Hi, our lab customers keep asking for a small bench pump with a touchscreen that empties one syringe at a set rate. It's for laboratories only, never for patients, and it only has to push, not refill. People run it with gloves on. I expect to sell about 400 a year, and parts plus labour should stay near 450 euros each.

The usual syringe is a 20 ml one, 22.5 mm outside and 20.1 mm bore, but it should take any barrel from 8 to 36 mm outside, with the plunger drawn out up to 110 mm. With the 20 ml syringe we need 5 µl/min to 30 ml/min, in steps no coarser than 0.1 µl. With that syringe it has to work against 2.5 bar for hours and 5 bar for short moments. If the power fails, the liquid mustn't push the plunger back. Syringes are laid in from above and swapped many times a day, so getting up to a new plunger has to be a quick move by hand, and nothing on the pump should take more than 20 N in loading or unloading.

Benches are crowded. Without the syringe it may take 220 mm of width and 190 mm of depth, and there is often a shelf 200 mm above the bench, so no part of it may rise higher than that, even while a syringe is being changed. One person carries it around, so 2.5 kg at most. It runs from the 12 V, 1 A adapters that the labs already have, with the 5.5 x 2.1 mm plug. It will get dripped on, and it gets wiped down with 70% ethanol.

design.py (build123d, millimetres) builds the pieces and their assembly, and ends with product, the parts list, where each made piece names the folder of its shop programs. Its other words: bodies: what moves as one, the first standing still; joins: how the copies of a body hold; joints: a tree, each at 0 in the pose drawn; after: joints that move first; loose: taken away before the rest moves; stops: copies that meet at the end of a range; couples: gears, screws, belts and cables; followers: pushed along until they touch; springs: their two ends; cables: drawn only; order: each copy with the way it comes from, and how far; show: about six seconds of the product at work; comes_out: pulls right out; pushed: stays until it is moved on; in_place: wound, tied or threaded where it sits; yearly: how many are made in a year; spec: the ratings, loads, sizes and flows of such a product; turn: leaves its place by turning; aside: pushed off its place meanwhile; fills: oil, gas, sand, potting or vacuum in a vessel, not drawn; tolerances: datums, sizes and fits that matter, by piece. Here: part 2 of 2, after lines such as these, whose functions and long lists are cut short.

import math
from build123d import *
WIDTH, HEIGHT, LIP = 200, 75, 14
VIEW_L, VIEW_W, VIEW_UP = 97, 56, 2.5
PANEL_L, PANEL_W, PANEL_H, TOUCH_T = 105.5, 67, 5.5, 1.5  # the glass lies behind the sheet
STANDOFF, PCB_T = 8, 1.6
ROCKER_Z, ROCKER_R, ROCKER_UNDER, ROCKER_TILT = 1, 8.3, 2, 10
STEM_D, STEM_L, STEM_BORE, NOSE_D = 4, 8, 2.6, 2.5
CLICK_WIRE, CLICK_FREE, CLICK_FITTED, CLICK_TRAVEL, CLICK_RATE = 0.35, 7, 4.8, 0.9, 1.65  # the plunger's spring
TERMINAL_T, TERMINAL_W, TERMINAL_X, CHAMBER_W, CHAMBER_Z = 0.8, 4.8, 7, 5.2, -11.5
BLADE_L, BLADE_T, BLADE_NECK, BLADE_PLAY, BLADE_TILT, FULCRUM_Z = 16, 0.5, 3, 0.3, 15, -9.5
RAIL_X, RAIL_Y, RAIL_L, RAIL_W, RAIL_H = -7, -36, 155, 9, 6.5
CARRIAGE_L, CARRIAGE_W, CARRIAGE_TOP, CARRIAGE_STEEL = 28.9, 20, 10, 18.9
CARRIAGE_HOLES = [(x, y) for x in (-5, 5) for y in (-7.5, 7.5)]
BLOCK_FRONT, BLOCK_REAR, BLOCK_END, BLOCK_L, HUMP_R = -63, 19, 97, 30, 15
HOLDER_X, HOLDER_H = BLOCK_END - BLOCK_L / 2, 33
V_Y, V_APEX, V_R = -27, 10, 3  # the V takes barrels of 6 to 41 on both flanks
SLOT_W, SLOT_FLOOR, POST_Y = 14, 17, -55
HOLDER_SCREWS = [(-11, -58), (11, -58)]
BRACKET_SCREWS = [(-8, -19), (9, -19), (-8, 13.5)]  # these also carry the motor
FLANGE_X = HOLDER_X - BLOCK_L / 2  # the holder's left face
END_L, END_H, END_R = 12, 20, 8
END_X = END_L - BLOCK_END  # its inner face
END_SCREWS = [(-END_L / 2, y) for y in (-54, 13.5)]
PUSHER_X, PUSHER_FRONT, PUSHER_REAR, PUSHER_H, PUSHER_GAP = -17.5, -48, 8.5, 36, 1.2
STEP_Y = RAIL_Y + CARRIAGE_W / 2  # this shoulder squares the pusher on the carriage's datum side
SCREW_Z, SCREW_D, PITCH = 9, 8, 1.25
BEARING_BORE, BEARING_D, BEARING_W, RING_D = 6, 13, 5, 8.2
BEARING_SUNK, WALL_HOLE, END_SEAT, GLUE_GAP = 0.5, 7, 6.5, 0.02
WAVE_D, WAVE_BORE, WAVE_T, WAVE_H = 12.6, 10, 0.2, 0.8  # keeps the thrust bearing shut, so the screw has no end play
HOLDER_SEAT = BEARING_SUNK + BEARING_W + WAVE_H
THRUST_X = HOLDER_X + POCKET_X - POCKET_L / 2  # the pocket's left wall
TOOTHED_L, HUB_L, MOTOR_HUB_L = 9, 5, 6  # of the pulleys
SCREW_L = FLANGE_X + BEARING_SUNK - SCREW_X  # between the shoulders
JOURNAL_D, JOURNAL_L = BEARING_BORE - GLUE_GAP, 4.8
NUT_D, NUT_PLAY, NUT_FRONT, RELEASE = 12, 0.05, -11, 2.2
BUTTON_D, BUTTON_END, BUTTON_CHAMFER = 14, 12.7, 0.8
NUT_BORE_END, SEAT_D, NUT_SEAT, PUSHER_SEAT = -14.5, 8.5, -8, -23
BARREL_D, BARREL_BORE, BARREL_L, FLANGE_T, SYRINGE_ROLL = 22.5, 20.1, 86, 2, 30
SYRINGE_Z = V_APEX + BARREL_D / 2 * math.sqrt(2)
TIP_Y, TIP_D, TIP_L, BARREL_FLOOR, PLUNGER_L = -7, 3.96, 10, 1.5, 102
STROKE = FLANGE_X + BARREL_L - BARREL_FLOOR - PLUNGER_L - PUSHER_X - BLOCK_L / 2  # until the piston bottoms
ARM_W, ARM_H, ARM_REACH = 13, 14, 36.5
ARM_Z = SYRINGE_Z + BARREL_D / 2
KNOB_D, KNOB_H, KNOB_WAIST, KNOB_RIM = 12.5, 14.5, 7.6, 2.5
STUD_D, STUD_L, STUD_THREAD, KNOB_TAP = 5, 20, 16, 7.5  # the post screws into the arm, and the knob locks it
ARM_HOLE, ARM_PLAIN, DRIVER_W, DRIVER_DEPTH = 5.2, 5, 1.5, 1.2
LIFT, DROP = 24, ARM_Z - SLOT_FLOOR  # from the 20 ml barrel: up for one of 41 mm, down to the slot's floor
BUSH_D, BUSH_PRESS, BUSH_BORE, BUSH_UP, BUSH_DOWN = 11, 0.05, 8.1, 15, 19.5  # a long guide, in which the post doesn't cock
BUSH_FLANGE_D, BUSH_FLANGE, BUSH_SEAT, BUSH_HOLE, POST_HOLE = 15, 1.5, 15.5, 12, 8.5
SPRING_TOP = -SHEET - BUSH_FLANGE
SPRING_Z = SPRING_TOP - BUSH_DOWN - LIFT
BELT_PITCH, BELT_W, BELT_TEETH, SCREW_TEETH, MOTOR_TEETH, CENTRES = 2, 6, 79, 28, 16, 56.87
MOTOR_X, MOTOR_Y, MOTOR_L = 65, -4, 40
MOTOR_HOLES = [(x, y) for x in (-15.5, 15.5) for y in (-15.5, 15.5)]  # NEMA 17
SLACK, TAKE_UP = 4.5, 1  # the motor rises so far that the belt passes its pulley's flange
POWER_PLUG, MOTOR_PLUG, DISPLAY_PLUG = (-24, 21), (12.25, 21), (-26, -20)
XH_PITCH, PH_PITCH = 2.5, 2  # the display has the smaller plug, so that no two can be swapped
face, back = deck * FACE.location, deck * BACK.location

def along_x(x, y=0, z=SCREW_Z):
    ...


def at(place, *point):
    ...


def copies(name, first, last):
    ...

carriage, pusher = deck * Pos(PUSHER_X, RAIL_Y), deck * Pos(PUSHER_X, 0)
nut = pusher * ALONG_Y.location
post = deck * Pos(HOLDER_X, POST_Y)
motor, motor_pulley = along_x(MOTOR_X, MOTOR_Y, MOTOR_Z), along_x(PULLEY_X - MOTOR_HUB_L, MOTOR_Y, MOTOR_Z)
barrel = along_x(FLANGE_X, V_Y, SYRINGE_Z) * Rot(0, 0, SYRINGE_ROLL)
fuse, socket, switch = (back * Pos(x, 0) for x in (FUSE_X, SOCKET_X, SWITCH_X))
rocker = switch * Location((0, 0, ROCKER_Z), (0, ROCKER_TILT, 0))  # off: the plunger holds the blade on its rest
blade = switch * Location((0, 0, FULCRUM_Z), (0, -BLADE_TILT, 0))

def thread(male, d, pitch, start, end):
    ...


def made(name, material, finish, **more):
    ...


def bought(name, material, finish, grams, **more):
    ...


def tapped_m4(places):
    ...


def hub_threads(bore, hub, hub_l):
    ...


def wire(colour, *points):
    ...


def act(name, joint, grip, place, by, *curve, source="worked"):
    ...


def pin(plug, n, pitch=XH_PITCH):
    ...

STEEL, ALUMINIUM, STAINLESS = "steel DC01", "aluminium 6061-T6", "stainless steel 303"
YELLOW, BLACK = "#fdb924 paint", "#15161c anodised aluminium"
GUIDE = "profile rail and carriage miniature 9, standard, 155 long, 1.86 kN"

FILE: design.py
MOTOR = "stepper motor NEMA 17 with lead socket, 40 long, 1.8 degrees, 0.42 N m, 1.7 A, 1.6 ohm"
DISPLAY = "resistive touch display module, TFT 4.3 inch, 480 x 272, serial, 5 V 1.25 W"
FUSE = "panel fuse holder M12 with screw cap and fuse 5 x 20, T 500 mA"
SOCKET = "DC panel socket for a 5.5 x 2.1 plug, M12, 12 V 2 A"
SWITCH = f"snap-in rocker switch 21 x 15, one pole, 6 A, 3 N; its spring {CLICK_RATE} N/mm, free length {CLICK_FREE}"
FOOT = "rubber foot 12 x 8, screw hole M3, 3 kg"
THRUST_BEARING = "miniature thrust ball bearing F6-12M, 6 x 12 x 4.5, 1.8 kN"
SYRINGE = "two-part syringe 20 ml, eccentric luer slip"
CARRIAGE = ["Carriage-1", "Carriage caps-1", "Carriage wipers-1"]
CLAMP = ["Clamp post-1", "Clamp arm-1", "Knob-1", "Spring seat-1", "Clip-1"]
X, Y, Z = [1, 0, 0], [0, 1, 0], [0, 0, 1]
LEFT, FORWARD, BELOW, BEHIND_FACE = [-1, 0, 0], [0, -1, 0], [0, 0, -1], [0, 1, -1]
FEED = [END_X - PUSHER_X + BLOCK_L / 2, FLANGE_X - PUSHER_X - BLOCK_L / 2]
REDUCTION, PER_DEGREE = SCREW_TEETH / MOTOR_TEETH, PITCH / 360
THRUST, DOSE, RUNS_AT, USUAL = 196, STROKE - 2, [-10, 50], "usual value"
KNOB, MID_BARREL = at(post, 0, 0, ARM_Z + ARM_H + KNOB_H / 2), at(barrel, 0, 0, BARREL_L * 0.7)

product = {
    "name": "Single-syringe laboratory infusion pump",
    "yearly": 400,
    "pieces": {
        **made("Cover", STEEL, YELLOW), **made("Left side", STEEL, YELLOW), **made("Right side", STEEL, YELLOW),
        **made("Ledge", STEEL, YELLOW), **made("Base", STEEL, YELLOW),
        **made("Motor bracket", STEEL, "zinc steel"),
        **made("Overlay", "PET", "#474e68 plastic"),  # the film comes with adhesive on its back
        **made("Gasket", "foam", "black foam"),  # closed-cell, with adhesive on the side of the cover
        **made("Holder", ALUMINIUM, BLACK, threads=tapped_m4(HOLDER_SCREWS + BRACKET_SCREWS)),
        **made("End block", ALUMINIUM, BLACK, threads=tapped_m4(END_SCREWS)),
        **made("Pusher", ALUMINIUM, BLACK),
        **made("Clamp arm", ALUMINIUM, BLACK, threads=[thread(False, STUD_D, 0.8, (0, 0, ARM_PLAIN), (0, 0, ARM_H))]),
        **made("Knob", ALUMINIUM, BLACK, threads=[thread(False, STUD_D, 0.8, (0, 0, 0), (0, 0, KNOB_TAP))]),
        # Thread, plunger and thrust bearing run in lithium grease with PTFE, NLGI 2, renewed twice a year; only the nut's button is plated
        **made("Lead screw", STAINLESS, "stainless steel"), **made("Half nut", "phosphor bronze", "nickel"),
        **made("Clamp post", STAINLESS, "stainless steel", threads=[thread(True, STUD_D, 0.8, (0, 0, STUD_L - STUD_THREAD), (0, 0, STUD_L))]),
        **made("Guide bush", "acetal (POM)", "white plastic"),
        **made("Nut spring", "stainless steel 304", "stainless steel"), **made("Clamp spring", "stainless steel 304", "stainless steel"),
        **made("Board", "FR4", "green plastic"),
        "Rail": bought(GUIDE, "bearing steel", "ground steel", 59),
        "Carriage": bought(GUIDE, "bearing steel", "ground steel", 14, threads=[thread(False, 3, 0.5, (x, y, CARRIAGE_TOP), (x, y, CARRIAGE_TOP - 3)) for x, y in CARRIAGE_HOLES]),
        "Carriage caps": bought(GUIDE, "acetal", "#1f8a4c plastic", 1.2),
        "Carriage wipers": bought(GUIDE, "polyester", "#c8202c plastic", 0.8),
        "Motor": bought(MOTOR, "laminated steel", "black paint", 275, threads=[thread(False, 3, 0.5, (x, y, 0), (x, y, -4.5)) for x, y in MOTOR_HOLES]),
        "Motor shaft": bought(MOTOR, STAINLESS, "ground steel", 4),
        "Screw pulley": bought("timing pulley GT2, 28 teeth, 6 mm belt, bore 6", "aluminium 6061", "aluminium", 7.5, threads=hub_threads(BEARING_BORE, 16, HUB_L)),
        "Motor pulley": bought("timing pulley GT2, 16 teeth, 6 mm belt, bore 5", "aluminium 6061", "aluminium", 3.3, threads=hub_threads(5, 13, MOTOR_HUB_L)),
        "Belt": bought("timing belt round-tooth 2 mm, 6 wide, endless, 158 long, 79 teeth", "rubber", "black rubber", 1.2, flexible=True),
        "Display": bought(DISPLAY, "FR4", "black plastic", 70),
        "Screen": bought(DISPLAY, "glass", "#d9d9de plastic", 25),
        "Fuse holder": bought(FUSE, "bakelite", "black plastic", 6, threads=[thread(True, 12, 1, (0, 0, -18), (0, 0, 0))]),
        "Fuse holder nut": bought(FUSE, "brass", "nickel", 2, threads=[thread(False, 12, 1, (0, 0, -4.3), (0, 0, 0))]),
        "Power socket": bought(SOCKET, "pa6, glass-filled", "black plastic", 2.4, threads=[thread(True, 12, 1, (0, 0, -14), (0, 0, 0))]),
        "Power socket nut": bought(SOCKET, "brass", "nickel", 2, threads=[thread(False, 12, 1, (0, 0, -4.3), (0, 0, 0))]),
        "Power switch": bought(SWITCH, "pa66", "black plastic", 2.4),
        "Rocker": bought(SWITCH, "pa66", "black plastic", 0.9),
        "Switch spring": bought(SWITCH, "stainless steel 304", "stainless steel", 0.05),
        "Switch plunger": bought(SWITCH, "pa66", "white plastic", 0.03),  # comes greased
        "Contact blade": bought(SWITCH, "brass", "silver", 0.3),  # silver-plated
        "Foot": bought(FOOT, "rubber", "black rubber", 0.7),
        "Foot washer": bought(FOOT, "zinc steel", "zinc steel", 0.4),
        "Thrust housing ring": bought(THRUST_BEARING, "bearing steel", "ground steel", 1.4),
        "Thrust shaft ring": bought(THRUST_BEARING, "bearing steel", "ground steel", 0.8),
        "Wave washer": bought("wave spring washer for bearing 624, 12.6 x 10 x 0.2, 15 N", "spring steel", "bright steel", 0.07, flexible=True),
        "Syringe barrel": bought(SYRINGE, "PP medical", "clear", 7.5, prop=True),
        "Syringe plunger": bought(SYRINGE, "HDPE", "white plastic", 5),
        "Inner ring": {"bought": "BEARING 686"}, "Outer ring": {"bought": "BEARING 686"},
        "Clinch nut": {"bought": "CLINCH M3"}, "Standoff": {"bought": "STANDOFF M3x8"},
        "Washer": {"bought": "ISO7089 M3"}, "Spring seat": {"bought": "ISO7089 M8"},
        "Clip": {"bought": "DIN6799 6"}, "Screw clip": {"bought": "DIN6799 5"},
        "Set screw, thread lock": {"bought": "ISO4026 M3x4"},
        "Motor screw, thread lock": {"bought": "ISO4017 M3x6", "finish": "stainless steel"},
        "Base screw, thread lock": {"bought": "ISO4762 M3x8", "finish": "stainless steel"},
        **{f"Screw {size}": {"bought": f"ISO4762 {size}", "finish": "stainless steel"} for size in ("M3x8", "M3x25", "M4x10")},
    },
    "bodies": {
        "frame": ["Cover-1"],
        "rotor": ["Motor shaft-1", "Motor pulley-1", *copies("Set screw, thread lock", 3, 4)],
        "screw": ["Lead screw-1", "Screw pulley-1", *copies("Set screw, thread lock", 1, 2), *copies("Inner ring", 1, 2), "Thrust shaft ring-1", "Screw clip-1"],
        "pusher": ["Pusher-1", *CARRIAGE, *copies("Screw M3x25", 1, 4), "Nut spring-1"],
        "nut": ["Half nut-1"],
        "clamp": CLAMP,
        "rocker": ["Rocker-1", "Switch spring-1"],
        "switch plunger": ["Switch plunger-1"],
        "blade": ["Contact blade-1"],
        "barrel": ["Syringe barrel-1"],
        "plunger": ["Syringe plunger-1"],
    },
    "joins": [
        ["Left side-1", "Cover-1", "weld"], ["Right side-1", "Cover-1", "weld"],  # TIG
        ["Ledge-1", "Left side-1", "weld"], ["Ledge-2", "Right side-1", "weld"],  # spot welds
        *[[copy, "Cover-1", "press"] for copy in copies("Clinch nut", 1, 8) + copies("Standoff", 1, 4)],
        *[[copy, f"Ledge-{1 + n // 2}", "press"] for n, copy in enumerate(copies("Clinch nut", 9, 12))],
        *[[copy, "Base-1", "press"] for copy in copies("Standoff", 5, 8)],
        ["Guide bush-1", "Holder-1", "press"],
        *[[copy, "Lead screw-1", "glue"] for copy in copies("Inner ring", 1, 2)],  # retaining compound
        ["Overlay-1", "Cover-1", "glue"], ["Gasket-1", "Cover-1", "glue"],  # their own adhesive
        ["Power switch-1", "Cover-1", "snap"], ["Clip-1", "Clamp post-1", "snap"], ["Screw clip-1", "Lead screw-1", "snap"],
    ],
    "joints": [
        {"name": "motor", "type": "hinge", "on": "frame", "moves": "rotor", "at": at(motor), "axis": X, "range": [-mm / PER_DEGREE * REDUCTION for mm in reversed(FEED)]},
        {"name": "screw", "type": "hinge", "on": "frame", "moves": "screw", "at": at(along_x(0)), "axis": X},
        {"name": "feed", "type": "slide", "on": "frame", "moves": "pusher", "at": at(carriage, 0, 0, CARRIAGE_TOP), "axis": X, "range": FEED},
        {"name": "release", "type": "slide", "on": "pusher", "moves": "nut", "at": at(nut), "axis": FORWARD, "range": [0, RELEASE]},
        # Above the holder the clamp turns without a stop; down in the slot it can't turn
        {"name": "clamp", "type": "turn-slide", "on": "frame", "moves": "clamp", "at": at(post, 0, 0, SLOT_FLOOR / 2), "axis": Z, "range": {"slide": [-DROP, LIFT], "turn": [-180, 180]}},
        {"name": "power", "type": "hinge", "on": "frame", "moves": "rocker", "at": at(rocker), "axis": Z, "range": [0, 2 * ROCKER_TILT]},
        {"name": "click", "type": "slide", "on": "rocker", "moves": "switch plunger", "at": at(rocker, 0, 0, -STEM_L), "axis": list(Plane(rocker).z_dir), "range": [0, CLICK_TRAVEL]},
        {"name": "contact", "type": "hinge", "on": "frame", "moves": "blade", "at": at(blade), "axis": BELOW, "range": [0, 2 * BLADE_TILT]},
        {"name": "syringe", "type": "slide", "on": "frame", "moves": "barrel", "at": at(barrel), "axis": Z, "range": [0, 100], "loose": True, "after": {"clamp.slide": LIFT, "clamp.turn": 180}},
        {"name": "plunger", "type": "slide", "on": "barrel", "moves": "plunger", "at": at(barrel), "axis": X, "range": [0, STROKE], "comes_out": True},
    ],
    "stops": [
        {"joint": "feed", "at": FEED[0], "between": ["Pusher-1", "End block-1"]},
        {"joint": "feed", "at": FEED[1], "between": ["Pusher-1", "Holder-1"]},
        {"joint": "release", "at": 0, "between": ["Half nut-1", "Lead screw-1"]},
        {"joint": "release", "at": RELEASE, "between": ["Half nut-1", "Pusher-1"]},
        {"joint": "clamp.slide", "at": -DROP, "between": ["Clamp arm-1", "Holder-1"]},
        {"joint": "clamp.slide", "at": LIFT, "between": ["Spring seat-1", "Guide bush-1"]},
        *[{"joint": "power", "at": end, "between": ["Rocker-1", "Power switch-1"]} for end in (0, 2 * ROCKER_TILT)],
        *[{"joint": "contact", "at": end, "between": ["Contact blade-1", "Power switch-1"]} for end in (0, 2 * BLADE_TILT)],
        {"joint": "plunger", "at": STROKE, "between": ["Syringe plunger-1", "Syringe barrel-1"]},
    ],
    "couples": [
        {"follows": "screw", "drive": "motor", "between": ["Screw pulley-1", "Motor pulley-1"], "belt": "Belt-1", "ratio": 1 / REDUCTION},
        # Pressing the release button opens this couple
        {"follows": "feed", "drive": "screw", "ratio": -PER_DEGREE, "between": ["Half nut-1", "Lead screw-1"]},
    ],
    "followers": [
        {"joint": "plunger", "between": ["Syringe plunger-1", "Pusher-1"], "pushed": True},
        {"joint": "click", "between": ["Switch plunger-1", "Contact blade-1"], "toward": -1},
        {"joint": "contact", "between": ["Contact blade-1", "Switch plunger-1"], "toward": 1},  # switching off, the plunger tips it back likewise
    ],
    "springs": [
        {"copy": "Nut spring-1", "from": ["pusher", at(nut, 0, 0, PUSHER_SEAT)], "to": ["nut", at(nut, 0, 0, NUT_SEAT)]},
        {"copy": "Clamp spring-1", "from": ["frame", at(post, 0, 0, SPRING_TOP)], "to": ["clamp", at(post, 0, 0, SPRING_Z)]},
        {"copy": "Switch spring-1", "from": ["rocker", at(rocker)], "to": ["switch plunger", at(rocker, 0, 0, -CLICK_FITTED)]},
    ],
    "cables": [  # soldered and sleeved at the rear wall, plugged in elsewhere, and long enough to lay the base aside; plugs and slack are left out
        wire("red", (at(socket, 0, 0, -18.5), FORWARD), (at(fuse, 0, -3, -22.5), Y)),
        wire("red", (at(fuse, 0, 3, -22.5), FORWARD), (at(switch, 0, 0, -20), Y)),
        wire("red", (at(switch, TERMINAL_X, 0, -20), FORWARD), pin(POWER_PLUG, 0)),
        wire("black", (at(socket, 0, -4, -18.5), FORWARD), pin(POWER_PLUG, 1)),  # from the sleeve's tag; the switch tag opposite, which the plug opens, stays free
        *[wire(colour, (at(motor, -25, 2 * n - 3, 5 - MOTOR_L), FORWARD), pin(MOTOR_PLUG, n)) for n, colour in enumerate(("black", "green", "red", "blue"))],
        *[wire(colour, (at(face, -48, XH_PITCH * (n - 1.5), -STANDOFF - PCB_T - 7), BEHIND_FACE), pin(DISPLAY_PLUG, n, PH_PITCH)) for n, colour in enumerate(("red", "blue", "yellow", "black"))],
    ],
    "order": [
        {"put": ["Cover-1"]},
        {"put": copies("Clinch nut", 1, 8), "from": BELOW, "travel": 10},
        {"put": copies("Standoff", 1, 4), "from": [0, -1, 1], "travel": 10},
        *[step for n, (side, way) in enumerate((("Left side", LEFT), ("Right side", X))) for step in (
            {"group": side, "steps": [{"put": [f"Ledge-{n + 1}"]}, {"put": copies("Clinch nut", 9 + 2 * n, 10 + 2 * n), "from": Z, "travel": 15},
                                      {"put": [f"{side}-1"], "from": way, "travel": 10}]},
            {"put": [f"@{side}"], "from": way, "travel": 25})],
        {"put": ["Rail-1", *CARRIAGE], "from": Z, "travel": 10},
        {"put": copies("Screw M3x8", 1, 3) + copies("Screw M3x8", 5, 8), "from": Z, "travel": 20},  # with sealant on their threads
        {"put": ["Screw M3x8-4"], "from": Z, "travel": 20, "aside": {copy: [-30, 0, 0] for copy in CARRIAGE}},
        {"group": "slide", "steps": [
            {"put": ["Pusher-1"]},
            {"put": ["Nut spring-1"], "from": Y, "travel": 40},
            {"put": ["Half nut-1"], "from": Y, "travel": 30},
            {"put": ["Lead screw-1"], "from": X, "travel": 95, "aside": {"Half nut-1": [0, -RELEASE, 0]}},  # both greased
            {"put": ["Inner ring-1", "Outer ring-1"], "from": LEFT, "travel": 10},
            {"put": ["Inner ring-2", "Outer ring-2"], "from": X, "travel": 30}]},
        {"group": "drive", "steps": [
            {"put": ["Holder-1"]},
            {"put": ["Wave washer-1"], "from": LEFT, "travel": 10},
            {"put": ["Thrust housing ring-1", "Thrust shaft ring-1"], "from": BELOW, "travel": 20},  # packed with grease
            {"put": ["Screw pulley-1"], "from": BELOW, "travel": 25},
            {"put": ["Belt-1"], "in_place": "threaded"},  # the endless belt is laid round the pulley and goes in with it
            {"put": ["@slide"], "from": LEFT, "travel": 35},
            {"put": ["Screw clip-1"], "from": BELOW, "travel": 20},
            {"put": ["Set screw, thread lock-1"], "from": [0, -1, -1], "travel": 20},
            {"put": ["Set screw, thread lock-2"], "from": [0, 1, -1], "travel": 20},
            {"put": ["End block-1"], "from": LEFT, "travel": 20}]},
        {"put": ["@drive"], "from": Z, "travel": 80},  # the holder is bedded on flange sealant, which keeps spills out of the deck's openings
        {"put": copies("Screw M3x25", 1, 4), "from": Z, "travel": 30},
        # Each block is tightened with the pusher run up to it and the screw centred in the pusher's hole, so that the screw follows the rail
        {"put": copies("Screw M4x10", 1, 4), "from": BELOW, "travel": HEIGHT},
        {"put": ["Motor bracket-1"], "path": [[0, 0, -10], [-20, 0, 0], [0, 0, -HEIGHT]]},
        {"put": copies("Screw M4x10", 5, 7), "from": BELOW, "travel": HEIGHT},
        {"group": "motor", "steps": [
            {"put": ["Motor-1", "Motor shaft-1"]},
            {"put": ["Motor pulley-1"], "from": X, "travel": 20},
            {"put": ["Set screw, thread lock-3"], "from": [0, 1, -1], "travel": 10},
            {"put": ["Set screw, thread lock-4"], "from": [0, -1, -1], "travel": 10}]},
        {"put": ["@motor"], "path": [[0, 0, SLACK], [-30, 0, 0], [0, 0, -HEIGHT]]},  # at the top of the slots its pulley enters the hanging belt
        {"put": copies("Washer", 1, 4), "from": X, "travel": 10},
        {"put": copies("Motor screw, thread lock", 1, 4), "from": X, "travel": 10},  # by spanner from below, while a spring balance pulls the motor down with 25 N
        {"put": ["Guide bush-1"], "from": BELOW, "travel": HEIGHT},
        {"group": "pull-down", "steps": [
            {"put": ["Clamp post-1"]},
            {"put": ["Clip-1"], "from": LEFT, "travel": 15},
            {"put": ["Spring seat-1"], "from": Z, "travel": 110},
            {"put": ["Clamp spring-1"], "from": Z, "travel": 110}]},
        {"put": ["@pull-down"], "from": BELOW, "travel": 140},  # lightly greased, and pushed up on a screwdriver
        {"put": ["Clamp arm-1"], "from": Z, "travel": 25},
        {"put": ["Knob-1"], "from": Z, "travel": 10},  # with thread lock
        {"put": ["Gasket-1"], "from": BEHIND_FACE, "travel": 10},
        {"put": ["Display-1", "Screen-1"], "from": BEHIND_FACE, "travel": 15},
        {"put": copies("Screw M3x8", 9, 12), "from": BEHIND_FACE, "travel": 10},
        {"put": ["Overlay-1"], "from": [0, -1, 1], "travel": 10},
        {"put": ["Fuse holder-1", "Power socket-1"], "from": Y, "travel": 30},
        {"put": ["Fuse holder nut-1", "Power socket nut-1"], "from": FORWARD, "travel": 25},
        {"put": ["Power switch-1", "Rocker-1", "Switch spring-1", "Switch plunger-1", "Contact blade-1"], "from": Y, "travel": 25},
        {"group": "base", "steps": [
            {"put": ["Base-1"]},
            {"put": copies("Standoff", 5, 8), "from": BELOW, "travel": 10},
            {"put": ["Board-1"], "from": Z, "travel": 10},
            {"put": copies("Screw M3x8", 13, 16), "from": Z, "travel": 10}]},
        {"put": ["@base"], "from": BELOW, "travel": 25},
        {"put": copies("Foot", 1, 4) + copies("Foot washer", 1, 4), "from": BELOW, "travel": 10},
        {"put": copies("Base screw, thread lock", 1, 4), "from": BELOW, "travel": 15},
        {"put": ["Syringe barrel-1", "Syringe plunger-1"], "path": [[0, 0, 21], [0, 70, 0]], "aside": {copy: [0, 0, LIFT] for copy in CLAMP}},
    ],
    "tolerances": {  # the screw's height in the half nut is held within 0.2, and the wave washer's room within 0.15
        "Holder": {"general": "ISO 2768-mK", "datums": [[0, V_Y, 0], [-BLOCK_L / 2, POST_Y, SCREW_Z]],
                   "features": [{"at": [HOLDER_SEAT / 2 - BLOCK_L / 2, BEARING_D / 2, SCREW_Z], "size": "H7", "position": 0.1},
                                {"at": [HOLDER_SEAT - BLOCK_L / 2, WAVE_BORE / 2, SCREW_Z], "place": 0.03},
                                {"at": [THRUST_X - HOLDER_X, WAVE_BORE / 2, SCREW_Z], "place": 0.05},
                                {"at": [BUSH_D / 2, POST_Y, BUSH_SEAT / 2], "size": "H7"}]},
        "End block": {"general": "ISO 2768-mK", "datums": [[-END_L / 2, V_Y, 0], [0, POST_Y, SCREW_Z]],
                      "features": [{"at": [-END_SEAT / 2, BEARING_D / 2, SCREW_Z], "size": "H7", "position": 0.1}]},
        "Pusher": {"general": "ISO 2768-mK", "datums": [[0, RAIL_Y, CARRIAGE_TOP], [0, STEP_Y, CARRIAGE_TOP / 2]],
                   "features": [{"at": [NUT_D / 2, NUT_FRONT, SCREW_Z], "size": "H7", "position": 0.15}]},
        "Lead screw": {"general": "ISO 2768-mK", "features": [{"at": [JOURNAL_D / 2, 0, SCREW_L + BEARING_W / 2], "size": "js7", "ra": 0.8}]},  # lead within 0.05 in 100
    },
    "fills": [{"in": "Syringe barrel-1", "of": "water", "litres": round(math.pi * BARREL_BORE**2 / 4 * STROKE / 1e6, 4)}],
    "show": [
        {"light": True, "seconds": 0.5},
        {"move": {"motor": -DOSE / PER_DEGREE * REDUCTION}, "seconds": 4, "steady": True},
        {"move": {"clamp.slide": LIFT}, "seconds": 0.8},
        {"move": {"clamp.turn": 180}, "seconds": 0.8},
    ],
    "spec": {
        "size": [None, 170, None], "grams": 2100, "volts": 12, "watts": 12,  # from an outside adapter of 1 A
        "work": [{"drive": "motor", "by": "motor", "out": "feed", "travel": FEED[1] - FEED[0], "newtons": THRUST, "rated": 146}],  # at the driver's ceiling of 0.6 A
        "loads": [{"on": "Pusher-1", "newtons": THRUST, "way": LEFT, "at": at(pusher, BLOCK_L / 2, V_Y, SYRINGE_Z)},
                  {"on": "Holder-1", "newtons": THRUST, "way": X, "at": at(barrel)}],  # the flange bears on both sides of the V
        "mates": [["Syringe barrel-1", "luer male"]],
        "flows": [{"of": "water", "bar": 6, "in": at(barrel, 0, 0, BARREL_L - 4), "out": at(barrel, 0, TIP_Y, BARREL_L + TIP_L - 1), "bore": 1.5}],
        "wetted": ["Syringe barrel-1", "Syringe plunger-1"], "meets": ["water", "ethanol"], "range_c": RUNS_AT, "celsius": RUNS_AT, "ambient": RUNS_AT[1],
        "acts": [
            act("switch on", "power", "Rocker-1", at(switch, -6, 0, 4.4), ["Switch spring-1", ["Switch plunger-1", "Contact blade-1"]],
                [0, 3.1], [6, 2.7], [10, 0.6], [14, -1.1], [20, -1.5]),
            act("spring clamp: lift it", "clamp.slide", "Knob-1", KNOB, ["Clamp spring-1"], [0, 9.4], [LIFT, 14.1]),
            act("turn the lifted clamp aside", "clamp.turn", "Knob-1", KNOB, ["the spring's ends rub"], [0, 18], [5, 15], [180, 15]),
            act("lay the syringe in the V", "syringe", "Syringe barrel-1", MID_BARREL, [], [100, -0.28], [0, -0.28]),
            act("lower the clamp onto the barrel", "clamp.slide", "Knob-1", KNOB, ["Clamp spring-1"], [LIFT, -14.1], [0, -9.4]),
            act("press the release button", "release", "Half nut-1", at(nut, 0, 0, BUTTON_END), ["Nut spring-1"], [0, 11], [RELEASE, 14]),
            act("slide the pusher up to the plunger, button held", "feed", "Pusher-1", at(pusher, 0, RAIL_Y / 2, PUSHER_H - 10), ["the carriage's wipers and grease"],
                [FEED[0], 3], [FEED[0] + 1, 2], [0, 2], source=USUAL),  # screw and motor stand still meanwhile
            {"act": "luer slip", "mate": "luer female", "grip": "Syringe barrel-1", "at": MID_BARREL, "from": 0, "to": 6, "by": ["the taper wedges"],
             "curve": [[0, 0], [5, 1], [6, 27]], "source": USUAL},
            {"act": "key press: tap the screen", "mate": "fingertip", "grip": "Screen-1", "at": at(face, 0, VIEW_UP, PANEL_H - STANDOFF), "from": 0, "to": 0.1, "by": ["the touch film"],
             "curve": [[0, 0], [0.1, 1]], "source": USUAL},
            act("take the syringe out", "syringe", "Syringe barrel-1", MID_BARREL, [], [0, 0.12], [100, 0.12]),  # empty
        ],
    },
}
